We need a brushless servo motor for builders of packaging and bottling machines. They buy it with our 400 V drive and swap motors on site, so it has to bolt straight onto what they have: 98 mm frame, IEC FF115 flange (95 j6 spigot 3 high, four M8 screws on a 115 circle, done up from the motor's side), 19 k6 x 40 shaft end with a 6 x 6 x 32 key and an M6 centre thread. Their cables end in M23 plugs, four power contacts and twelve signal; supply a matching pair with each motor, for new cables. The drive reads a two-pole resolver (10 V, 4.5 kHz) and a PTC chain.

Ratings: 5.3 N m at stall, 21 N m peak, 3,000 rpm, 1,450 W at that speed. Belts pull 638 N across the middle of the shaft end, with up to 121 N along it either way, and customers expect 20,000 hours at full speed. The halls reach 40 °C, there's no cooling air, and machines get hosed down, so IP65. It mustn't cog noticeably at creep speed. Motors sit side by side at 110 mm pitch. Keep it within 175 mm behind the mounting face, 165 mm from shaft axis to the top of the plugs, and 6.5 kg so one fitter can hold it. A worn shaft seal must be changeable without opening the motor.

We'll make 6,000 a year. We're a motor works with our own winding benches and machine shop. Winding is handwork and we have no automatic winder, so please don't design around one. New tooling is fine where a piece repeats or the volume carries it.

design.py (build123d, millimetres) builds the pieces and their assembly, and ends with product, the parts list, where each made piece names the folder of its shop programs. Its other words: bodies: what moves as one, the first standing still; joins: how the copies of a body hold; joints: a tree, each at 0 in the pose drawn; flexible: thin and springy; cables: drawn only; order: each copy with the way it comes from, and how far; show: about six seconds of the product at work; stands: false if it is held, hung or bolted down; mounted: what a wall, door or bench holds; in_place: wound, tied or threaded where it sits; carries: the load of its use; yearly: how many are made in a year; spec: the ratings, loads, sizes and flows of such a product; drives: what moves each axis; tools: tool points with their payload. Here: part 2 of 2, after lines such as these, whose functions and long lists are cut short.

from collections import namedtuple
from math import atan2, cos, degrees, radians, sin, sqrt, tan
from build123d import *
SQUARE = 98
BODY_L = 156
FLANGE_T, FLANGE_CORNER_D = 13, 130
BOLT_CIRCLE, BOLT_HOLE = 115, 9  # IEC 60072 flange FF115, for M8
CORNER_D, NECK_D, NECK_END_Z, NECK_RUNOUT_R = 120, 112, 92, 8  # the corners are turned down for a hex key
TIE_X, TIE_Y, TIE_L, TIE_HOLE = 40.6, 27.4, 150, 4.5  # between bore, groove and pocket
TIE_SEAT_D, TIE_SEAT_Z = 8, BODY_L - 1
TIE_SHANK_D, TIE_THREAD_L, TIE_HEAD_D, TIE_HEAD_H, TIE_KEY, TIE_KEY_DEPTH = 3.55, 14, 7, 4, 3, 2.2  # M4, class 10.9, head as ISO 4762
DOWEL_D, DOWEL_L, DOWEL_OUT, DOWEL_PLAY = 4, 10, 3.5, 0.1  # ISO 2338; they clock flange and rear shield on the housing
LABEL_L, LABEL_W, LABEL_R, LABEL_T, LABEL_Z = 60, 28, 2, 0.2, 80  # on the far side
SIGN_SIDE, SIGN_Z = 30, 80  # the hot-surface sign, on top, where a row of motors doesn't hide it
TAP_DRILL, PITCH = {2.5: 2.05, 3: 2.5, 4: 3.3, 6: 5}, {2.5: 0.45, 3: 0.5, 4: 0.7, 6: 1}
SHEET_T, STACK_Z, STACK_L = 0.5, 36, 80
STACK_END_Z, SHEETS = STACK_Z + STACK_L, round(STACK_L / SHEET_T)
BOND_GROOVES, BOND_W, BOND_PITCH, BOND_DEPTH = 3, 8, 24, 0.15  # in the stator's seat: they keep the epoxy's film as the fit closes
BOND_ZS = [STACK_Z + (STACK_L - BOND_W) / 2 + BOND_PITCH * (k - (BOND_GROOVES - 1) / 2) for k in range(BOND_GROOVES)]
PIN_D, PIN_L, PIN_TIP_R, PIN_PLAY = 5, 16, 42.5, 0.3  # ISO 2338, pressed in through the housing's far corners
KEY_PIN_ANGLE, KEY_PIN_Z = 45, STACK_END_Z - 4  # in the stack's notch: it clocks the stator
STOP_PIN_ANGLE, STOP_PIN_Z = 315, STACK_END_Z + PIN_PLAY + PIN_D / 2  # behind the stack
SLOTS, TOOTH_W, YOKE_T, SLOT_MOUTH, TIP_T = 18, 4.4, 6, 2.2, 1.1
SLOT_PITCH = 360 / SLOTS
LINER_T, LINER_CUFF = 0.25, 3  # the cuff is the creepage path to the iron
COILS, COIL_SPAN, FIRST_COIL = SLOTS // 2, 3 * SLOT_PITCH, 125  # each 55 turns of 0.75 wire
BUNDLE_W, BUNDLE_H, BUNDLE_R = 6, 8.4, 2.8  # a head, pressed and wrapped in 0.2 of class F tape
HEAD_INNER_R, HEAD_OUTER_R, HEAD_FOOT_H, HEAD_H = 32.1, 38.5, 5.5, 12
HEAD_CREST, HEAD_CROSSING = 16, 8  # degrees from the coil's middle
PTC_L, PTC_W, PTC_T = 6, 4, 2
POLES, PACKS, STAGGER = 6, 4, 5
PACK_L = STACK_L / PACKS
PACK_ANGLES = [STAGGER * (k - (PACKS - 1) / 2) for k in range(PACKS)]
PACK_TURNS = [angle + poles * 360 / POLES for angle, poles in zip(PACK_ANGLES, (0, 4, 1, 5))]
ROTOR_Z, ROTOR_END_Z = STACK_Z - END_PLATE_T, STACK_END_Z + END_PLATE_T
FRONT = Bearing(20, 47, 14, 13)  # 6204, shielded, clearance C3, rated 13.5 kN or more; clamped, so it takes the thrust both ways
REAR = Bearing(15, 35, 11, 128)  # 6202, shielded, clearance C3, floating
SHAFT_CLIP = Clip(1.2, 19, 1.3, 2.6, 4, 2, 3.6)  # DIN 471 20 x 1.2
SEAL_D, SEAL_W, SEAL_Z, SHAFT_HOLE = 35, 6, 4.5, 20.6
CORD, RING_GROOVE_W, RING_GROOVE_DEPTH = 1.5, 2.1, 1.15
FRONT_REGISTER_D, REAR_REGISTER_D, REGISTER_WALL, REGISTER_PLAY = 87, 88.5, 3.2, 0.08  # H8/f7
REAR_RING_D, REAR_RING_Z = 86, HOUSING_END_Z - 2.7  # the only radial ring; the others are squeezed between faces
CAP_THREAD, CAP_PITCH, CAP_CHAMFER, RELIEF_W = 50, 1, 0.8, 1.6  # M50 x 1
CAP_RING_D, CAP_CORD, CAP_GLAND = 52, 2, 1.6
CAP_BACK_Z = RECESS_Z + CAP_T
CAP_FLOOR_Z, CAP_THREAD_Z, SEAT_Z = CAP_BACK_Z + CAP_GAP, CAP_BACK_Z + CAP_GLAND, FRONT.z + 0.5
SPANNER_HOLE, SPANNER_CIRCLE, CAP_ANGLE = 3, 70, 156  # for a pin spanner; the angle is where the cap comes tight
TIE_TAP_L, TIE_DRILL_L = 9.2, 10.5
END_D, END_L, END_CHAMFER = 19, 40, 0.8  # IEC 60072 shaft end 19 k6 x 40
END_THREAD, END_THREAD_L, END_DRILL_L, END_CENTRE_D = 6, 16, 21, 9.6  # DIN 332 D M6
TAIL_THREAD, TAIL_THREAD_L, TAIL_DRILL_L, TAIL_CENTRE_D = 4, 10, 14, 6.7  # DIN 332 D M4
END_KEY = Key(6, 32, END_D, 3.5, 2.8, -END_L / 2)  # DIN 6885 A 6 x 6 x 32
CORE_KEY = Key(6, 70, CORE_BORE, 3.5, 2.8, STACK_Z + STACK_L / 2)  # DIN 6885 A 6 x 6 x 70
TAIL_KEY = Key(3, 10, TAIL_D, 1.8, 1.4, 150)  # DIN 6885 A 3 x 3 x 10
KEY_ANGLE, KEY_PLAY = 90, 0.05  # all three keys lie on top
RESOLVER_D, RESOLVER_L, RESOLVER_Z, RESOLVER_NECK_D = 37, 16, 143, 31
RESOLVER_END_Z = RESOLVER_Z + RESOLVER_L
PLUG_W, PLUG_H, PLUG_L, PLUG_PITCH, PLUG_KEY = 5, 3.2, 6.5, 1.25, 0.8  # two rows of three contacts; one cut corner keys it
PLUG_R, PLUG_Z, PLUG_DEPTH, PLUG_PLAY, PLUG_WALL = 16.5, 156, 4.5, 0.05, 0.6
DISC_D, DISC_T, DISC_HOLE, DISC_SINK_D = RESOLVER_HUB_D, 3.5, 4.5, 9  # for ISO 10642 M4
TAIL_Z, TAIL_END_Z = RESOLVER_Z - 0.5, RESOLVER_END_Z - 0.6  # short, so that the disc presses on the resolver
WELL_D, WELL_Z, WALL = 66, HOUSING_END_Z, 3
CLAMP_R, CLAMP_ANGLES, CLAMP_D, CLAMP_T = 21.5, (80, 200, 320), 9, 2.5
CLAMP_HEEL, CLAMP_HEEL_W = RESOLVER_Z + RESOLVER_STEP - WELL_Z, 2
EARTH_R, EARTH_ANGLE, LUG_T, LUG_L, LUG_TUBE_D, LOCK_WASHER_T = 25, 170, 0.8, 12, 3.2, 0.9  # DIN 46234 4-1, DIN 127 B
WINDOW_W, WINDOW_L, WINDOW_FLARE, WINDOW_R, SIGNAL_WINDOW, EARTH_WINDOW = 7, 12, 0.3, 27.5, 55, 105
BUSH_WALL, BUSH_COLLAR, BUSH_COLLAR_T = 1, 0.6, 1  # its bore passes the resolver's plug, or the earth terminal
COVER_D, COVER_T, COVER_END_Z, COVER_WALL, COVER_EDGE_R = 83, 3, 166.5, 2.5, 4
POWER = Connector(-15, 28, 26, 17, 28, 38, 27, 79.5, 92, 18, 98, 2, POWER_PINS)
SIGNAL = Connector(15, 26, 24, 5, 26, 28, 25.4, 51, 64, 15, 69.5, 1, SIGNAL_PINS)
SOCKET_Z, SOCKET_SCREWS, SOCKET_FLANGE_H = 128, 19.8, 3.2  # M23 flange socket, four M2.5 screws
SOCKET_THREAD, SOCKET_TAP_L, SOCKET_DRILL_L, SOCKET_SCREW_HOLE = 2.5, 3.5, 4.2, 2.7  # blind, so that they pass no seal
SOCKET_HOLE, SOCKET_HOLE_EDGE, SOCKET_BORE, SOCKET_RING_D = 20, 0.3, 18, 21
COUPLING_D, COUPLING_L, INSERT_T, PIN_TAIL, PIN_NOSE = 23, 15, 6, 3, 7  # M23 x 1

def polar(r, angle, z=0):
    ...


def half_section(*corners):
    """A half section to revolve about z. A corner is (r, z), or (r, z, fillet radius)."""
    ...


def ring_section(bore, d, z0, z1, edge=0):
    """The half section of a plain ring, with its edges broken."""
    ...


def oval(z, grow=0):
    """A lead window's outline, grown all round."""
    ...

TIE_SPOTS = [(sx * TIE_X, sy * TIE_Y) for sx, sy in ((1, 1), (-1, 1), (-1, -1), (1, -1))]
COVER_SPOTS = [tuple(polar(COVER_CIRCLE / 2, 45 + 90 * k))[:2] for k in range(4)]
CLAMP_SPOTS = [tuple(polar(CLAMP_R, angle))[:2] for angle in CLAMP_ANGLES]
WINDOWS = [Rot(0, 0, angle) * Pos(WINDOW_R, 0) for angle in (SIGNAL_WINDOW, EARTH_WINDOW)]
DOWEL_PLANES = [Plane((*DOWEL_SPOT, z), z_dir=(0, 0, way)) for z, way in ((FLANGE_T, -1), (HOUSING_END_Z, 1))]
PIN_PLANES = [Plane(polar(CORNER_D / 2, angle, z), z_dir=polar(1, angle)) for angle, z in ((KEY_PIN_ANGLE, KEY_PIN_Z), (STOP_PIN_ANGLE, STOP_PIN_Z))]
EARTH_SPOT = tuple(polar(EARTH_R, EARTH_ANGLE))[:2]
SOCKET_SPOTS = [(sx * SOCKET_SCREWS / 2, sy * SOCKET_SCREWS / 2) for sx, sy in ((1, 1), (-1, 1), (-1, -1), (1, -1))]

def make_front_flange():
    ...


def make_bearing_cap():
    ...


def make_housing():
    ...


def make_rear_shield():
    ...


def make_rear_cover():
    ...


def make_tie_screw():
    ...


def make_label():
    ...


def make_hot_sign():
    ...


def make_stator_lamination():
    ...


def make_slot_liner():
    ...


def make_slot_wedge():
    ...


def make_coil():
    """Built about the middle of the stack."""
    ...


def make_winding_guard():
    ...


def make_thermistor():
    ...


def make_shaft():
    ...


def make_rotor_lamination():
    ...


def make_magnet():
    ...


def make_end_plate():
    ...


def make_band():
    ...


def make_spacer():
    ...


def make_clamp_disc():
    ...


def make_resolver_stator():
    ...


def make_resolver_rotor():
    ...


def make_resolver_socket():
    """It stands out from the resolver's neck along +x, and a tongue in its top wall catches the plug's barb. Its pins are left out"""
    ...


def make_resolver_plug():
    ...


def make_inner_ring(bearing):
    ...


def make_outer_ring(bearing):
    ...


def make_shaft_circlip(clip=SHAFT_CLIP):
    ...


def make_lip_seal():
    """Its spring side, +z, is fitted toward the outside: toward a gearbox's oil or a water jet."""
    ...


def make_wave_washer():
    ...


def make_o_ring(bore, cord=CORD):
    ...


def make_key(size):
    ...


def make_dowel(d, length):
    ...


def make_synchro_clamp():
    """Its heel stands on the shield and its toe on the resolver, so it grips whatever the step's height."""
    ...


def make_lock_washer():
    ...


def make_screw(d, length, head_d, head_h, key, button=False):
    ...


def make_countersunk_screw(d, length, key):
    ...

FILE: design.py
def make_earth_lug():
    palm, barrel = 8, 5
    with BuildPart() as lug:
        with BuildSketch():
            Circle(palm / 2)
            with Locations((palm / 4, 0)):
                Rectangle(palm / 2 + 0.2, palm)
            Circle(4.3 / 2, mode=Mode.SUBTRACT)
        extrude(amount=LUG_T)
        with BuildSketch(Plane.YZ.offset(palm / 2)):
            with Locations((0, LUG_T / 2)):
                RectangleRounded(palm, LUG_T, 0.2 * LUG_T)
        with BuildSketch(Plane.YZ.offset(LUG_L - barrel)):
            with Locations((0, LUG_TUBE_D / 2)):
                RectangleRounded(LUG_TUBE_D, LUG_TUBE_D, LUG_TUBE_D / 2 - 0.02)
        loft()
        with BuildSketch(Plane.YZ.offset(LUG_L - barrel)):
            with Locations((0, LUG_TUBE_D / 2)):
                Circle(LUG_TUBE_D / 2)
                Circle(LUG_TUBE_D / 2 - LUG_T, mode=Mode.SUBTRACT)
        extrude(amount=barrel)
    return lug.part


def make_lead_bush():
    """Its body swells into the window's flare behind the collar."""
    with BuildPart() as bush:
        extrude(oval(0, BUSH_COLLAR), amount=BUSH_COLLAR_T, dir=(0, 0, -1))
        loft([oval(0), oval(WALL, WINDOW_FLARE)], ruled=True)
        extrude(oval(0, -BUSH_WALL), amount=WALL, both=True, mode=Mode.SUBTRACT)
        fillet(bush.edges().group_by(Axis.Z)[0] + bush.edges().group_by(Axis.Z)[-1], 0.4)
    return bush.part


def make_socket_shell(c):
    bore, pilot, top = SOCKET_BORE / 2, SOCKET_HOLE / 2 - 0.1, c.barrel_h + COUPLING_L
    with BuildPart() as shell:
        revolve(half_section((bore, -1.5), (pilot - 0.3, -1.5), (pilot, -1.2), (pilot, 0), (c.barrel_d / 2, 0), (c.barrel_d / 2, c.barrel_h),
                             (COUPLING_D / 2, c.barrel_h), (COUPLING_D / 2, top - 0.6), (COUPLING_D / 2 - 0.6, top), (bore, top)), Axis.Z)
        with BuildSketch(Plane.XY.offset(SOCKET_FLANGE_H)):  # flutes for the screws' heads
            with Locations(*SOCKET_SPOTS):
                Circle(2.5)
        extrude(amount=c.barrel_h - SOCKET_FLANGE_H, mode=Mode.SUBTRACT)
        with BuildSketch():
            RectangleRounded(c.flange, c.flange, 3)
            Circle(bore, mode=Mode.SUBTRACT)
        extrude(amount=SOCKET_FLANGE_H)
        revolve(ring_section(SOCKET_RING_D + CORD - RING_GROOVE_W, SOCKET_RING_D + CORD + RING_GROOVE_W, 0, RING_GROOVE_DEPTH), Axis.Z, mode=Mode.SUBTRACT)
        with Locations(*SOCKET_SPOTS):
            Hole(SOCKET_SCREW_HOLE / 2, SOCKET_FLANGE_H)
        with Locations((0, bore, c.barrel_h + INSERT_T)):  # the key that clocks the plug
            Box(2, 2, COUPLING_L - INSERT_T - 1, align=(Align.CENTER, Align.CENTER, Align.MIN))
    return shell.part


def make_socket_insert(c):
    with BuildPart() as insert:
        with BuildSketch(Plane.XY.offset(c.barrel_h)):
            Circle(SOCKET_BORE / 2)
            with Locations(*c.pins.values()):
                Circle(c.pin_d / 2, mode=Mode.SUBTRACT)
        extrude(amount=INSERT_T)
    return insert.part


def make_contact(c):
    pin, barrel, tip = c.pin_d / 2, c.pin_d / 2 + 0.4, c.barrel_h + INSERT_T + PIN_NOSE
    with BuildPart() as contact:
        revolve(half_section((0, c.barrel_h - PIN_TAIL), (barrel, c.barrel_h - PIN_TAIL), (barrel, c.barrel_h), (pin, c.barrel_h), (pin, tip, 0.8 * pin), (0, tip)), Axis.Z)
    return contact.part


def make_plug_body(c):
    nose, seat, neck = SOCKET_BORE / 2 - 0.1, c.barrel_h + COUPLING_L, 10
    with BuildPart() as body:
        revolve(half_section(
            (0, c.barrel_h + INSERT_T + 0.3), (nose, c.barrel_h + INSERT_T + 0.3), (nose, seat), (COUPLING_D / 2 - 0.3, seat), (COUPLING_D / 2 - 0.3, seat + 2),
            (neck, seat + 2), (neck, c.nut_h + 0.2), (c.body_d / 2, c.nut_h + 0.2, 0.3), (c.body_d / 2, c.body_h, 0.3), (COUPLING_D / 2, c.body_h),
            (COUPLING_D / 2, c.gland_h - 4), (c.cap_d / 2, c.gland_h - 4), (c.cap_d / 2, c.nut_h + 2), (0, c.nut_h + 2)), Axis.Z)
        with BuildSketch(Plane.XY.offset(seat)):
            with Locations(*c.pins.values()):
                Circle(c.pin_d / 2)
            with Locations((0, nose)):
                Rectangle(2.2, 2.2)
        extrude(amount=-COUPLING_L, mode=Mode.SUBTRACT)
    return body.part


def make_coupling_nut(c):
    lip = c.barrel_h + COUPLING_L + 2
    with BuildPart() as nut:
        revolve(half_section((COUPLING_D / 2, c.barrel_h + 0.3), (c.nut_d / 2, c.barrel_h + 0.3, 0.4), (c.nut_d / 2, c.nut_h, 0.4), (10.05, c.nut_h),
                             (10.05, lip), (COUPLING_D / 2, lip)), Axis.Z)
    return nut.part


def make_gland_nut(c):
    with BuildPart() as nut:
        revolve(half_section((COUPLING_D / 2, c.body_h + 0.3), (c.nut_d / 2, c.body_h + 0.3, 0.4), (c.nut_d / 2, c.gland_h, 0.8), (c.cap_d / 2, c.gland_h),
                             (c.cap_d / 2, c.gland_h - 2), (COUPLING_D / 2, c.gland_h - 2)), Axis.Z)
    return nut.part


def make_gland_seal(c):
    r, collar = c.cap_d / 2, COUPLING_D / 2 - 0.5
    with BuildPart() as seal:
        revolve(half_section((0, c.gland_h - 10), (r, c.gland_h - 10), (r, c.gland_h - 4), (collar, c.gland_h - 4), (collar, c.gland_h - 2), (r, c.gland_h - 2),
                             (r, c.cap_h, 2.5), (0, c.cap_h)), Axis.Z)
    return seal.part


# Places

AXIS_H = SQUARE / 2
MOTOR = Pos(0, 0, AXIS_H) * Plane.YZ.location
COIL_ANGLES = [FIRST_COIL + 2 * SLOT_PITCH * k for k in range(COILS)]  # U, V, W in turn
SLOT_ANGLES = [FIRST_COIL - COIL_SPAN / 2 + SLOT_PITCH * k for k in range(SLOTS)]
HEAD_TOP_Z = STACK_END_Z + HEAD_H + BUNDLE_H / 2
PTC_ANGLES = [angle - (HEAD_CREST + HEAD_CROSSING) / 2 for angle in COIL_ANGLES[-3:]]  # under a head of each phase
PTC_Z = HEAD_TOP_Z - BUNDLE_H
LUG_WAY = (polar(WINDOW_R, EARTH_WINDOW) - Vector(EARTH_SPOT)).normalized()
LUG_ANGLE = degrees(atan2(LUG_WAY.Y, LUG_WAY.X))


def at(z, angle=0, spot=(0, 0)):
    return MOTOR * Pos(*spot, z) * Rot(0, 0, angle)


def in_keyway(key):
    return Pos(key.z, 0, AXIS_H + key.seat_d / 2 - key.depth)


def outward(angle):
    """The radial direction at that angle, in the product's frame."""
    return [0, *list(polar(1, angle))[:2]]


def on_top(c, spot=(0, 0), height=0):
    return Pos(SOCKET_Z + spot[0], c.x + spot[1], SQUARE + height)


# Wiring

POWER_WIRE, LINK_WIRE, SIGNAL_WIRE = 1.8, 1.2, 0.9  # 1 mm2; sleeved coil wire; 0.14 mm2
POWER_RUN_Z, SIGNAL_RUN_Z, LINK_RUN_Z = 134.9, 135.5, HEAD_TOP_Z + 0.9
PTC_RUN_R, PTC_RUN_Z = 42.9, PTC_Z - PTC_T / 2


def wire(d, colour, *corners):
    """A wire through corners in the motor's own frame, bent to three diameters and a little more."""
    path = FilletPolyline(*corners, radius=3.1 * d).wire().moved(MOTOR)
    edges = path.order_edges()
    stops = [(edge @ 0, edge % 0) for edge in edges] + [(edges[-1] @ 1, edges[-1] % 1)]
    return {"d": d, "finish": f"{colour} plastic", "through": [["frame", [round(v, 3) for v in point], [round(v, 4) for v in way]] for point, way in stops]}


def from_pin(c, number, drop):
    """The contact's crimp end, and the corner that lies so far below it."""
    rearward, across = c.pins[number]
    end = Vector(c.x + across, SQUARE / 2 + c.barrel_h - PIN_TAIL, SOCKET_Z + rearward)
    return end, end - Vector(0, drop, 0)


def coil_start(k):
    return HEAD_OUTER_R, COIL_ANGLES[k] - HEAD_CREST


def coil_end(k):
    return HEAD_INNER_R, COIL_ANGLES[k] + HEAD_CREST


def link(start, end):
    (r0, a0), (r1, a1) = start, end
    return wire(LINK_WIRE, "yellow", *[polar(r0 + (r1 - r0) * k / 4, a0 + (a1 - a0) * k / 4, LINK_RUN_Z if 0 < k < 4 else HEAD_TOP_Z) for k in range(5)])


def resolver_wire(number, colour, side, layer):
    beside, row = polar(PLUG_PITCH * side, SIGNAL_WINDOW + 90), layer * PLUG_PITCH / 2
    window, out_z, run_z = polar(WINDOW_R + row, SIGNAL_WINDOW) + beside, PLUG_Z + row, SIGNAL_RUN_Z + row
    return wire(SIGNAL_WIRE, colour, *from_pin(SIGNAL, number, 2.5), (window.X, 40.5, run_z), (window.X, window.Y, run_z), (window.X, window.Y, out_z),
                polar(PLUG_R + PLUG_L, SIGNAL_WINDOW, out_z) + beside)


def from_bead(k, side):
    """The lead's end on a bead, and the corner where it joins the run round the heads."""
    return polar(HEAD_OUTER_R + PTC_L / 2, PTC_ANGLES[k], PTC_RUN_Z) + polar(side, PTC_ANGLES[k] + 90), polar(PTC_RUN_R, PTC_ANGLES[k] + 6 * side, PTC_RUN_Z)


def thermistor_wires():
    """The three beads are in series."""
    def run(first, last, z=PTC_RUN_Z):
        return [polar(PTC_RUN_R, PTC_ANGLES[0] + angle, z) for angle in range(first, last + 1, 10)]

    return [wire(SIGNAL_WIRE, "blue", *from_pin(SIGNAL, 9, 3), *from_bead(2, 1)[:1]),
            *[wire(SIGNAL_WIRE, "blue", *from_bead(k, 1), *run(first, first + 10), *from_bead(k + 1, -1)[::-1]) for k, first in ((0, 15), (1, 55))],
            wire(SIGNAL_WIRE, "blue", *from_pin(SIGNAL, 10, 3), *run(5, 65, PTC_Z + 1)[::-1], *from_bead(0, -1)[:1])]


def wiring():
    window, lug_z = tuple(polar(WINDOW_R, EARTH_WINDOW) + LUG_WAY * 0.8)[:2], WELL_Z + LUG_TUBE_D / 2
    u, v, w = (coil_start(k)[1] for k in range(3))
    return [
        wire(POWER_WIRE, "black", *from_pin(POWER, 1, 11), polar(HEAD_OUTER_R + BUNDLE_W / 2, u, STACK_END_Z + HEAD_H)),
        wire(POWER_WIRE, "brown", *from_pin(POWER, 3, 13), polar(40, u + 9, POWER_RUN_Z), polar(39.5, v - 14, POWER_RUN_Z), polar(*coil_start(1), HEAD_TOP_Z)),
        wire(POWER_WIRE, "grey", *from_pin(POWER, 4, 13), *[polar(35.5, a, POWER_RUN_Z) for a in (u + 2, v - 10, v + 20)], polar(*coil_start(2), HEAD_TOP_Z)),
        wire(POWER_WIRE, "green", *from_pin(POWER, 2, 11), (window[0], 41, POWER_RUN_Z), (*window, POWER_RUN_Z), (*window, lug_z),
             Vector(*EARTH_SPOT, lug_z) + LUG_WAY * LUG_L),
        *[link(coil_end(k), coil_start(k + 3)) for k in range(COILS - 3)],
        *[link(coil_end(k), coil_end(COILS - 2)) for k in (COILS - 3, COILS - 1)],  # star point
        *[resolver_wire(*lead) for lead in ((7, "red", 1, -1), (11, "white", 0, -1), (6, "black", -1, -1), (1, "orange", 1, 1), (2, "yellow", 0, 1), (3, "blue", -1, 1))],
        *thermistor_wires(),
    ]


if __name__ == "__main__":
    stator_lamination, liner, wedge, coil = make_stator_lamination(), make_slot_liner(), make_slot_wedge(), make_coil()
    rotor_lamination, magnet, end_plate = make_rotor_lamination(), make_magnet(), make_end_plate()
    tie_screw, m3_screw, socket_screw = make_tie_screw(), make_screw(3, 8, 5.5, 3, 2.5), make_screw(SOCKET_THREAD, 6, 4.7, 1.4, 1.5, button=True)
    synchro_clamp, socket_ring = make_synchro_clamp(), make_o_ring(SOCKET_RING_D)
    thermistor, stator_pin, dowel = make_thermistor(), make_dowel(PIN_D, PIN_L), make_dowel(DOWEL_D, DOWEL_L)
    power_contact, signal_contact, lead_bush = make_contact(POWER), make_contact(SIGNAL), make_lead_bush()
    assembly = Compound(children=[
        MOTOR * make_housing(),  # Housing-1
        MOTOR * make_front_flange(),  # Front flange-1
        at(0, CAP_ANGLE) * make_bearing_cap(),  # Bearing cap-1
        MOTOR * make_rear_shield(),  # Rear shield-1
        MOTOR * make_rear_cover(),  # Rear cover-1
        Plane((LABEL_Z, SQUARE / 2, AXIS_H), x_dir=(-1, 0, 0), z_dir=(0, 1, 0)).location * make_label(),  # Rating label-1
        Pos(SIGN_Z, 0, SQUARE) * make_hot_sign(),  # Hot-surface sign-1
        *[at(STACK_Z + SHEET_T * k, KEY_PIN_ANGLE - SLOT_PITCH / 2) * stator_lamination for k in range(SHEETS)],  # Stator lamination
        *[at(STACK_Z - LINER_CUFF, angle) * liner for angle in SLOT_ANGLES],  # Slot liner
        *[at(STACK_Z - LINER_CUFF, angle) * wedge for angle in SLOT_ANGLES],  # Slot wedge
        *[at(STACK_Z + STACK_L / 2, angle) * coil for angle in COIL_ANGLES],  # Coil
        *[at(PTC_Z, angle) * Pos(HEAD_OUTER_R, 0, 0) * thermistor for angle in PTC_ANGLES],  # Thermistor
        MOTOR * make_winding_guard(),  # Winding guard-1
        *[MOTOR * plane.location * Pos(0, 0, PIN_TIP_R - CORNER_D / 2) * stator_pin for plane in PIN_PLANES],  # Stator pin
        *[MOTOR * plane.location * Pos(0, 0, DOWEL_OUT - DOWEL_L) * dowel for plane in DOWEL_PLANES],  # Dowel
        MOTOR * make_shaft(),  # Shaft-1
        in_keyway(END_KEY) * make_key(END_KEY),  # Key-1
        in_keyway(CORE_KEY) * make_key(CORE_KEY),  # Rotor key-1
        in_keyway(TAIL_KEY) * make_key(TAIL_KEY),  # Resolver key-1
        *[at(STACK_Z + SHEET_T * k, PACK_TURNS[k * PACKS // SHEETS]) * rotor_lamination for k in range(SHEETS)],  # Rotor lamination
        *[at(STACK_Z + PACK_L * (k + 0.5), PACK_ANGLES[k] + 360 / POLES * n) * magnet for k in range(PACKS) for n in range(POLES)],  # Magnet
        *[at(z) * end_plate for z in (ROTOR_Z, STACK_END_Z)],  # End plate
        MOTOR * make_band(),  # Band-1
        at(FRONT.z) * make_inner_ring(FRONT),  # Front bearing inner ring-1
        at(FRONT.z) * make_outer_ring(FRONT),  # Front bearing outer ring-1
        at(REAR.z) * make_inner_ring(REAR),  # Rear bearing inner ring-1
        at(REAR.z) * make_outer_ring(REAR),  # Rear bearing outer ring-1
        at(FRONT.z - SHAFT_CLIP.t) * make_shaft_circlip(),  # Shaft circlip-1
        at(REAR.z + REAR.w) * make_wave_washer(),  # Wave washer-1
        at(SEAL_Z + SEAL_W) * Rot(180, 0, 0) * make_lip_seal(),  # Lip seal-1
        at(CAP_BACK_Z + CAP_GLAND / 2) * make_o_ring(CAP_RING_D, CAP_CORD),  # Cap O-ring-1
        at(FLANGE_T + RING_GROOVE_DEPTH / 2) * make_o_ring(FRONT_REGISTER_D),  # Front O-ring-1
        at(REAR_RING_Z) * make_o_ring(REAR_RING_D),  # Rear O-ring-1
        at(BODY_L - RING_GROOVE_DEPTH / 2) * make_o_ring(WELL_D),  # Cover O-ring-1
        *[at(WELL_Z - WALL) * window * lead_bush for window in WINDOWS],  # Lead bush
        *[at(TIE_SEAT_Z, 0, spot) * tie_screw for spot in TIE_SPOTS],  # Tie screw
        at(REAR.z + REAR.w) * make_spacer(),  # Resolver spacer-1
        at(RESOLVER_Z, KEY_ANGLE) * make_resolver_rotor(),  # Resolver rotor-1
        at(RESOLVER_Z) * make_resolver_stator(),  # Resolver stator-1
        at(PLUG_Z, SIGNAL_WINDOW) * make_resolver_socket(),  # Resolver socket-1
        at(PLUG_Z, SIGNAL_WINDOW) * make_resolver_plug(),  # Resolver plug-1
        at(RESOLVER_END_Z) * make_clamp_disc(),  # Clamp disc-1
        at(RESOLVER_END_Z + DISC_T - 0.02) * make_countersunk_screw(TAIL_THREAD, 12, 2.5),  # Disc screw-1
        *[at(WELL_Z, angle, spot) * synchro_clamp for angle, spot in zip(CLAMP_ANGLES, CLAMP_SPOTS)],  # Synchro clamp
        *[at(WELL_Z + CLAMP_HEEL + CLAMP_T, 0, spot) * m3_screw for spot in CLAMP_SPOTS],  # Clamp screw
        at(WELL_Z, LUG_ANGLE, EARTH_SPOT) * make_earth_lug(),  # Earth terminal-1
        at(WELL_Z + LUG_T, 0, EARTH_SPOT) * make_lock_washer(),  # Lock washer-1
        at(WELL_Z + LUG_T + LOCK_WASHER_T, 0, EARTH_SPOT) * make_screw(4, 8, 7, 4, 3),  # Earth screw-1
        *[at(BODY_L + COVER_T, 0, spot) * m3_screw for spot in COVER_SPOTS],  # Cover screw
        *[on_top(c, height=RING_GROOVE_DEPTH / 2) * socket_ring for c in (POWER, SIGNAL)],  # Socket O-ring
        on_top(POWER) * make_socket_shell(POWER),  # Power socket-1
        on_top(POWER) * make_socket_insert(POWER),  # Power insert-1
        *[on_top(POWER, spot) * power_contact for spot in POWER.pins.values()],  # Power contact
        on_top(POWER) * make_plug_body(POWER),  # Power plug-1
        on_top(POWER) * make_coupling_nut(POWER),  # Power coupling nut-1
        on_top(POWER) * make_gland_nut(POWER),  # Power gland nut-1
        on_top(POWER) * make_gland_seal(POWER),  # Power gland seal-1
        on_top(SIGNAL) * make_socket_shell(SIGNAL),  # Signal socket-1
        on_top(SIGNAL) * make_socket_insert(SIGNAL),  # Signal insert-1
        *[on_top(SIGNAL, spot) * signal_contact for spot in SIGNAL.pins.values()],  # Signal contact
        on_top(SIGNAL) * make_plug_body(SIGNAL),  # Signal plug-1
        on_top(SIGNAL) * make_coupling_nut(SIGNAL),  # Signal coupling nut-1
        on_top(SIGNAL) * make_gland_nut(SIGNAL),  # Signal gland nut-1
        on_top(SIGNAL) * make_gland_seal(SIGNAL),  # Signal gland seal-1
        *[on_top(c, spot, SOCKET_FLANGE_H) * socket_screw for c in (POWER, SIGNAL) for spot in SOCKET_SPOTS],  # Socket screw
    ])


def copies(name, count, first=1):
    return [f"{name}-{n}" for n in range(first, first + count)]


def put(names, way, travel):
    return {"put": [names] if isinstance(names, str) else names, "from": way, "travel": travel}


def connector_pieces(name, c, rating, grams):
    socket, plug = f"M23 flange socket, straight, {rating}, IP67", f"M23 cable plug, straight, {rating}, IP67"
    coupling = {"d": COUPLING_D, "pitch": 1, "from": [0, 0, c.barrel_h + 0.3], "to": [0, 0, c.barrel_h + COUPLING_L]}
    metal = {"material": "zinc", "finish": "#c4c5c0 paint"}
    return {
        f"{name} socket": {"bought": socket, **metal, "grams": 0.25 * grams, "threads": [{"male": True, **coupling}]},
        f"{name} insert": {"bought": socket, "material": "PBT-GF30 V0", "finish": "black plastic"},
        f"{name} contact": {"bought": socket, "material": "brass C360", "finish": "gold"},
        f"{name} plug": {"bought": plug, **metal, "grams": 0.45 * grams},
        f"{name} coupling nut": {"bought": plug, **metal, "grams": 0.17 * grams, "threads": [{"male": False, **coupling}]},
        f"{name} gland nut": {"bought": plug, **metal, "grams": 0.1 * grams},
        f"{name} gland seal": {"bought": plug, "material": "rubber NBR", "finish": "#d4d5d0 plastic"},  # with its blank, until a cable is fitted
    }


def socket_unit(name, c):
    return [f"{name} socket-1", f"{name} insert-1", *copies(f"{name} contact", len(c.pins))]


def plug_unit(name):
    return [f"{name} {part}-1" for part in ("plug", "coupling nut", "gland nut", "gland seal")]


FROM_FRONT, FROM_REAR, FROM_ABOVE = [-1, 0, 0], [1, 0, 0], [0, 0, 1]
PAINT = "#cfd0cc paint"  # seats, threads and the mounting face stay bare
RESOLVER = "frameless resolver size 15, two poles, 10 V 4.5 kHz, ratio 0.5, with keyway and 6-way socket"
STATOR_SHEETS, ROTOR_SHEETS, MAGNETS = copies("Stator lamination", SHEETS), copies("Rotor lamination", SHEETS), copies("Magnet", POLES * PACKS)
LINERS, WEDGES, WINDING = copies("Slot liner", SLOTS), copies("Slot wedge", SLOTS), copies("Coil", COILS)
BONDED_SHEETS = [sheet for k, sheet in enumerate(STATOR_SHEETS) if any(z <= STACK_Z + SHEET_T * k < z + BOND_W for z in BOND_ZS)]
THERMISTORS = copies("Thermistor", len(PTC_ANGLES))
SLOT_COILS = [WINDING[(k // 2 - k % 2) % COILS] for k in range(SLOTS)]

product = {
    "name": "Brushless AC servo motor, 98 mm frame, 5.3 N m",
    "yearly": 6000,
    "pieces": {
        "Housing": {"folder": "housing", "material": "aluminium 6063-T6", "finish": PAINT},
        "Front flange": {"folder": "front_flange", "material": "aluminium A356", "finish": PAINT,
                         "threads": [{"male": False, "d": 4, "pitch": PITCH[4], "from": [*spot, FLANGE_T], "to": [*spot, FLANGE_T - TIE_TAP_L]} for spot in TIE_SPOTS]
                         + [{"male": False, "d": CAP_THREAD, "pitch": CAP_PITCH, "from": [0, 0, CAP_THREAD_Z], "to": [0, 0, SEAT_Z - RELIEF_W]}]},
        "Bearing cap": {"folder": "bearing_cap", "material": "aluminium 6061-T6", "finish": PAINT,
                        "threads": [{"male": True, "d": CAP_THREAD, "pitch": CAP_PITCH, "from": [0, 0, FRONT.z], "to": [0, 0, CAP_BACK_Z + RELIEF_W]}]},
        "Rear shield": {"folder": "rear_shield", "material": "aluminium A380", "finish": PAINT},
        "Rear cover": {"folder": "rear_cover", "material": "aluminium A380", "finish": PAINT},
        "Rating label": {"folder": "label", "material": "PET", "finish": "light grey plastic"},
        "Hot-surface sign": {"bought": "self-adhesive hot-surface warning sign ISO 7010 W017, side 30, for 150 C", "material": "PET", "finish": "yellow plastic", "grams": 0.1},
        "Stator lamination": {"folder": "stator_lamination", "material": "electrical steel M400-50A", "finish": "steel"},
        # Liner and wedge are NMN laminate to IEC 60626, class F: a PET core between two aramid papers. The core names the grade
        "Slot liner": {"folder": "slot_liner", "material": "PET", "finish": "white plastic"},
        "Slot wedge": {"folder": "slot_wedge", "material": "PET", "finish": "white plastic"},
        "Winding guard": {"folder": "winding_guard", "material": "PPS-GF40", "finish": "#8a6a45 plastic"},
        "Coil": {"bought": "enamelled copper winding wire 0.75, class F, 55 turns, 400 V 4.1 A", "material": "copper", "finish": "copper", "grams": 59},
        "Thermistor": {"bought": "bead of a triple PTC thermistor 150 C, DIN 44082", "material": "PBT-GF30", "finish": "black plastic", "grams": 0.5},
        "Stator pin": {"bought": f"ISO2338 {PIN_D}x{PIN_L}", "finish": "stainless steel"},
        "Dowel": {"bought": f"ISO2338 {DOWEL_D}x{DOWEL_L}", "finish": "stainless steel"},
        "Shaft": {"folder": "shaft", "material": "alloy steel 42CrMo4", "finish": "bright steel"},
        "Key": {"bought": "parallel key DIN6885 A 6 x 6 x 32, steel C45", "material": "steel C45", "finish": "bright steel", "grams": 8.68},
        "Rotor key": {"bought": "parallel key DIN6885 A 6 x 6 x 70, steel C45", "material": "steel C45", "finish": "bright steel", "grams": 19.3},
        "Resolver key": {"bought": "parallel key DIN6885 A 3 x 3 x 10, steel C45", "material": "steel C45", "finish": "bright steel", "grams": 0.66},
        "Rotor lamination": {"folder": "rotor_lamination", "material": "electrical steel M400-50A", "finish": "steel"},
        "Magnet": {"bought": "neodymium arc magnet N42UH, 48.4 x 41 x 19.5, 52 degrees, magnetised radially", "material": "sintered neodymium", "finish": "nickel", "grams": 10.8},
        "End plate": {"folder": "end_plate", "material": "aluminium 6061-T6", "finish": "aluminium"},
        "Band": {"bought": "glass fibre banding tape with epoxy, class F", "material": "glass fibre and epoxy", "finish": "#c9b96a plastic", "grams": 7},
        "Front bearing inner ring": {"bought": "BEARING 6204", "grams": 35},
        "Front bearing outer ring": {"bought": "BEARING 6204", "grams": 75},
        "Rear bearing inner ring": {"bought": "BEARING 6202", "grams": 14},
        "Rear bearing outer ring": {"bought": "BEARING 6202", "grams": 31},
        "Shaft circlip": {"bought": "shaft circlip DIN 471 20 x 1.2, groove 19 x 1.3", "material": "spring steel", "finish": "blackened spring steel", "grams": 1.3},
        "Wave washer": {"bought": "wave spring washer for bearing 6202, 34.6 x 29 x 0.4, 60 N", "material": "spring steel", "finish": "bright steel", "grams": 0.878, "flexible": True},
        "Lip seal": {"bought": "rotary shaft seal 20 x 35 x 6, type AS, FKM", "material": "rubber FKM", "finish": "black rubber", "grams": 9},
        "Cap O-ring": {"bought": f"ORING {CAP_RING_D}x{CAP_CORD}"},
        "Front O-ring": {"bought": f"ORING {FRONT_REGISTER_D}x{CORD}"},
        "Rear O-ring": {"bought": f"ORING {REAR_RING_D}x{CORD}"},
        "Cover O-ring": {"bought": f"ORING {WELL_D}x{CORD}"},
        "Socket O-ring": {"bought": f"ORING {SOCKET_RING_D}x{CORD}"},
        "Lead bush": {"bought": "push-in oval silicone cable grommet for a 12 x 7 hole, 10 x 5 bore", "material": "silicone", "finish": "black rubber", "grams": 0.2},
        "Tie screw": {"folder": "tie_screw", "material": "bolt steel 23MnB4", "finish": "zinc steel",
                      "threads": [{"male": True, "d": 4, "pitch": PITCH[4], "from": [0, 0, -TIE_L], "to": [0, 0, TIE_THREAD_L - TIE_L]}]},
        "Resolver spacer": {"folder": "spacer", "material": "stainless steel 303", "finish": "stainless steel"},
        "Resolver rotor": {"bought": RESOLVER, "material": "steel", "finish": "steel", "grams": 22},
        "Resolver stator": {"bought": RESOLVER, "material": "steel", "finish": "stainless steel", "grams": 65},
        "Resolver socket": {"bought": RESOLVER, "material": "PA6", "finish": "white plastic", "grams": 0.2},
        "Resolver plug": {"bought": "keyed latching crimp plug, 6 contacts, 1.25 pitch, 1 A, for 150 C", "material": "PA6", "finish": "black plastic", "grams": 0.2},
        "Clamp disc": {"folder": "clamp_disc", "material": "stainless steel 303", "finish": "stainless steel"},
        "Disc screw": {"bought": "ISO10642 M4x12"},
        "Synchro clamp": {"bought": "synchro clamp for M3, 9 across, heel 1", "material": "stainless steel", "finish": "stainless steel", "grams": 1.2},
        "Clamp screw": {"bought": "ISO4762 M3x8"},
        "Earth terminal": {"bought": "bare ring terminal DIN 46234 4-1, for 1 mm2 and M4", "material": "copper, tinned", "finish": "tin", "grams": 0.6},
        "Lock washer": {"bought": "spring lock washer M4, DIN 127 B, 4.1 x 7.6 x 0.9", "material": "spring steel", "finish": "zinc steel", "grams": 0.2},
        "Earth screw": {"bought": "ISO4762 M4x8"},
        "Cover screw": {"bought": "ISO4762 M3x8", "finish": "zinc steel"},
        **connector_pieces("Power", POWER, "4 power contacts, 630 V 30 A", 185),
        **connector_pieces("Signal", SIGNAL, "12 contacts, 160 V 7 A", 120),
        "Socket screw": {"bought": "ISO7380 M2.5x6", "finish": "stainless steel"},
    },
    "bodies": {
        "frame": ["Housing-1"],
        "rotor": ["Shaft-1", "Key-1", "Rotor key-1", "Resolver key-1", *ROTOR_SHEETS, *MAGNETS, *copies("End plate", 2), "Band-1", "Front bearing inner ring-1", "Rear bearing inner ring-1",
                  "Shaft circlip-1", "Resolver spacer-1", "Resolver rotor-1", "Clamp disc-1", "Disc screw-1"],
    },
    "joins": [
        *[[a, b, "glue"] for a, b in zip(STATOR_SHEETS, STATOR_SHEETS[1:])],  # bonding varnish
        # Shrunk into the housing at 160 C, on a coat of class F one-part epoxy, which fills the grooves and cures in that heat
        *[[sheet, "Housing-1", "glue" if sheet in BONDED_SHEETS else "press"] for sheet in STATOR_SHEETS],
        *[[pin, "Housing-1", "press"] for pin in (*copies("Stator pin", 2), *copies("Dowel", 2))],  # with retaining compound, which seals their holes
        *[[piece, coil, "glue"] for pieces in (LINERS, WEDGES) for piece, coil in zip(pieces, SLOT_COILS)],  # impregnating varnish
        *[[liner, STATOR_SHEETS[0], "glue"] for liner in LINERS],  # varnished to every sheet
        *[[bead, coil, "glue"] for bead, coil in zip(THERMISTORS, WINDING[-3:])],
        ["Winding guard-1", STATOR_SHEETS[0], "glue"],
        *[[piece, "Shaft-1", "press"] for piece in (*ROTOR_SHEETS, *copies("End plate", 2), "Front bearing inner ring-1", "Rear bearing inner ring-1")],
        *[[key, "Shaft-1", "press"] for key in ("Key-1", "Rotor key-1", "Resolver key-1")],  # h9 in a P9 keyway, drawn at the nominal size
        # Each magnet is glued to all sheets of its pack
        *[[magnet, ROTOR_SHEETS[k // POLES * SHEETS // PACKS + SHEETS // PACKS // 2], "glue"] for k, magnet in enumerate(MAGNETS)],
        *[[piece, "Band-1", "glue"] for piece in (*MAGNETS, *copies("End plate", 2))],
        ["Lip seal-1", "Bearing cap-1", "press"],
        *[[bush, "Rear shield-1", "press"] for bush in copies("Lead bush", 2)],
        ["Resolver plug-1", "Resolver socket-1", "snap"],
        ["Shaft circlip-1", "Shaft-1", "snap"],
        ["Rating label-1", "Housing-1", "glue"],
        ["Hot-surface sign-1", "Housing-1", "glue"],
    ],
    "joints": [{"name": "shaft", "type": "hinge", "on": "frame", "moves": "rotor", "at": [0, 0, AXIS_H], "axis": [1, 0, 0]}],
    # With the magnets at 100 C (1.175 T), 165 turns a phase give 1.3 N m/A, stagger and saturation included: 5.3 N m at 4.1 A,
    # with 129 W of copper loss, and 21 N m at 17 A. Cold, the winding makes 260 V at 3,000 rpm.
    # The lasting torque falls to 4.6 N m at full speed
    "drives": [{"joint": "shaft", "by": [WINDING[0], MAGNETS[0]], "rated": 5.3, "peak": 21, "speed": 18000, "brake": False}],
    "tools": [{"on": "Shaft-1", "at": [-END_L / 2, 0, AXIS_H], "payload_kg": 65}],
    # The servo drive stands in its cabinet, with the fuses and the current limit; its stop circuit takes the torque off.
    # Motor rail, from the drive: 3 x 400 V, 4.1 A, 17 A peak. Power pins 1, 3, 4 feed U, V, W by 1 mm2 leads;
    #   three coils in series make a phase, and the phases meet in a star. Pin 2 earths the rear shield,
    #   and through its bare seat and the tie screws the rest of the frame.
    # Resolver rail, from the drive: 10 V, 4.5 kHz, 50 mA on signal pins 7 and 11; sine on 2 and 3, cosine on 1 and 6.
    #   These six leads end in the keyed plug on the resolver, under the rear cover.
    # Thermistors, one in each phase and in series, to the drive's PTC input: 2.5 V, 1 mA on signal pins 9 and 10. There is no brake and no fan.
    "cables": wiring(),  # the leads are sleeved and laced to the heads, with a loop of slack under each socket
    "order": [
        {"group": "stator", "steps": [
            {"put": STATOR_SHEETS[:1]},
            *[put(sheet, FROM_REAR, 5) for sheet in STATOR_SHEETS[1:]],
            put(LINERS, FROM_REAR, 90),
            *[{"put": WINDING[phase::3], "in_place": "wound"} for phase in range(3)],  # drawn in through the slots' mouths
            put(WEDGES, FROM_REAR, 105),
            *[put(bead, outward(angle), 15) for bead, angle in zip(THERMISTORS, PTC_ANGLES)],
        ]},
        {"group": "flange", "steps": [
            {"put": ["Front flange-1"]},
            put(["Front bearing inner ring-1", "Front bearing outer ring-1"], FROM_FRONT, 35),
            put("Cap O-ring-1", FROM_FRONT, 15),
            put("Front O-ring-1", FROM_REAR, 25),
        ]},

        {"group": "cap", "steps": [{"put": ["Bearing cap-1"]}, put("Lip seal-1", FROM_REAR, 12)]},  # with grease between its lips
        {"group": "drive end", "steps": [
            {"put": ["Shaft-1"]},
            put("End plate-1", FROM_REAR, 133),
            put(["Rotor key-1", "Resolver key-1"], FROM_ABOVE, 20),
            # The sheets are stacked on pins, and warmed and pressed on as four packs
            *[put(sheet, FROM_REAR, TAIL_END_Z + 2 - STACK_Z - SHEET_T * k) for k, sheet in enumerate(ROTOR_SHEETS)],
            *[put(magnet, outward(PACK_ANGLES[k // POLES] + 360 / POLES * k), 10) for k, magnet in enumerate(MAGNETS)],
            put("End plate-2", FROM_REAR, 45),
            {"put": ["Band-1"], "in_place": "wound"},
            put(["Rear bearing inner ring-1", "Rear bearing outer ring-1"], FROM_REAR, 40),
            put("@flange", FROM_FRONT, 78),  # pressed on by the bearing's inner ring
            put("Shaft circlip-1", FROM_FRONT, 58),
            put("@cap", FROM_FRONT, 58),  # over a sleeve that covers the keyway, and screwed home to 20 N m with thread locker
        ]},
        {"group": "shield", "steps": [
            {"put": ["Rear shield-1"]},
            put("Rear O-ring-1", FROM_FRONT, 28),
            put(copies("Lead bush", 2), FROM_FRONT, 28),
            put("Wave washer-1", FROM_FRONT, 18),
        ]},
        {"group": "cover", "steps": [{"put": ["Rear cover-1"]}, put("Cover O-ring-1", FROM_FRONT, 8)]},
        {"put": ["Housing-1"]},
        put("Dowel-1", FROM_FRONT, 10),
        put("Dowel-2", FROM_REAR, 10),
        put("Stator pin-1", outward(KEY_PIN_ANGLE), 20),
        put("@stator", FROM_REAR, 138),
        put("Stator pin-2", outward(STOP_PIN_ANGLE), 20),
        put("Winding guard-1", FROM_FRONT, 30),
        # The sockets come with the resolver's and the earth lead crimped on. All leads are laid and laced through the open rear end.
        put(copies("Socket O-ring", 2), FROM_ABOVE, 10),
        put(socket_unit("Power", POWER), FROM_ABOVE, 15),
        put(socket_unit("Signal", SIGNAL), FROM_ABOVE, 15),
        put(copies("Socket screw", 8), FROM_ABOVE, 40),
        put("@drive end", FROM_FRONT, 156),
        put("@shield", FROM_REAR, 40),  # the resolver's plug and the earth terminal pass its windows
        put(copies("Tie screw", 4), FROM_REAR, TIE_L + 5),  # 1.8 N m; all screws but the earth screw go in with thread locker
        put("Resolver spacer-1", FROM_REAR, 28),
        put(["Resolver rotor-1", "Resolver stator-1", "Resolver socket-1"], FROM_REAR, 24),
        put("Resolver plug-1", outward(SIGNAL_WINDOW), 6),
        put("Clamp disc-1", FROM_REAR, 8),
        put("Disc screw-1", FROM_REAR, 15),
        put(copies("Synchro clamp", 3), FROM_REAR, 15),
        put(copies("Clamp screw", 3), FROM_REAR, 20),  # tightened once the resolver is turned to zero
        put("Earth terminal-1", FROM_REAR, 15),
        put("Lock washer-1", FROM_REAR, 15),
        put("Earth screw-1", FROM_REAR, 20),
        put("@cover", FROM_REAR, 15),
        put(copies("Cover screw", 4), FROM_REAR, 20),
        put("Key-1", FROM_ABOVE, 10),
        put("Rating label-1", [0, 1, 0], 10),
        put("Hot-surface sign-1", FROM_ABOVE, 10),
        put(plug_unit("Power"), FROM_ABOVE, 25),  # each plug is drawn home by its coupling nut
        put(plug_unit("Signal"), FROM_ABOVE, 25),
    ],
    "show": [
        {"move": {"shaft": 90}, "seconds": 0.7},
        {"move": {"shaft": 180}, "seconds": 0.7},
        {"move": {"shaft": -180}, "seconds": 1.4},
        {"move": {"shaft": 1080}, "seconds": 3.2, "steady": True},
    ],
    "carries": [{"on": ["Shaft-1"], "newtons": 638}],
    "stands": False,
    "mounted": ["Front flange-1"],
    "spec": {
        "size": [END_L + COVER_END_Z, SQUARE, SQUARE + POWER.cap_h],
        "grams": 6000,
        "mates": [["Front flange-1", f"PCD {BOLT_CIRCLE}"], ["Shaft-1", f"M{END_THREAD}"]],
        "loads": [{"on": "Shaft-1", "newtons": 638, "way": [0, 0, -1], "at": [-END_L / 2, 0, AXIS_H]},
                  {"on": "Shaft-1", "newtons": 121, "way": [1, 0, 0], "at": [-END_L, 0, AXIS_H]},
                  {"joint": "shaft", "newton_metres": 21}],
        "volts": 400, "watts": 1450, "ip": 65,
    },
}
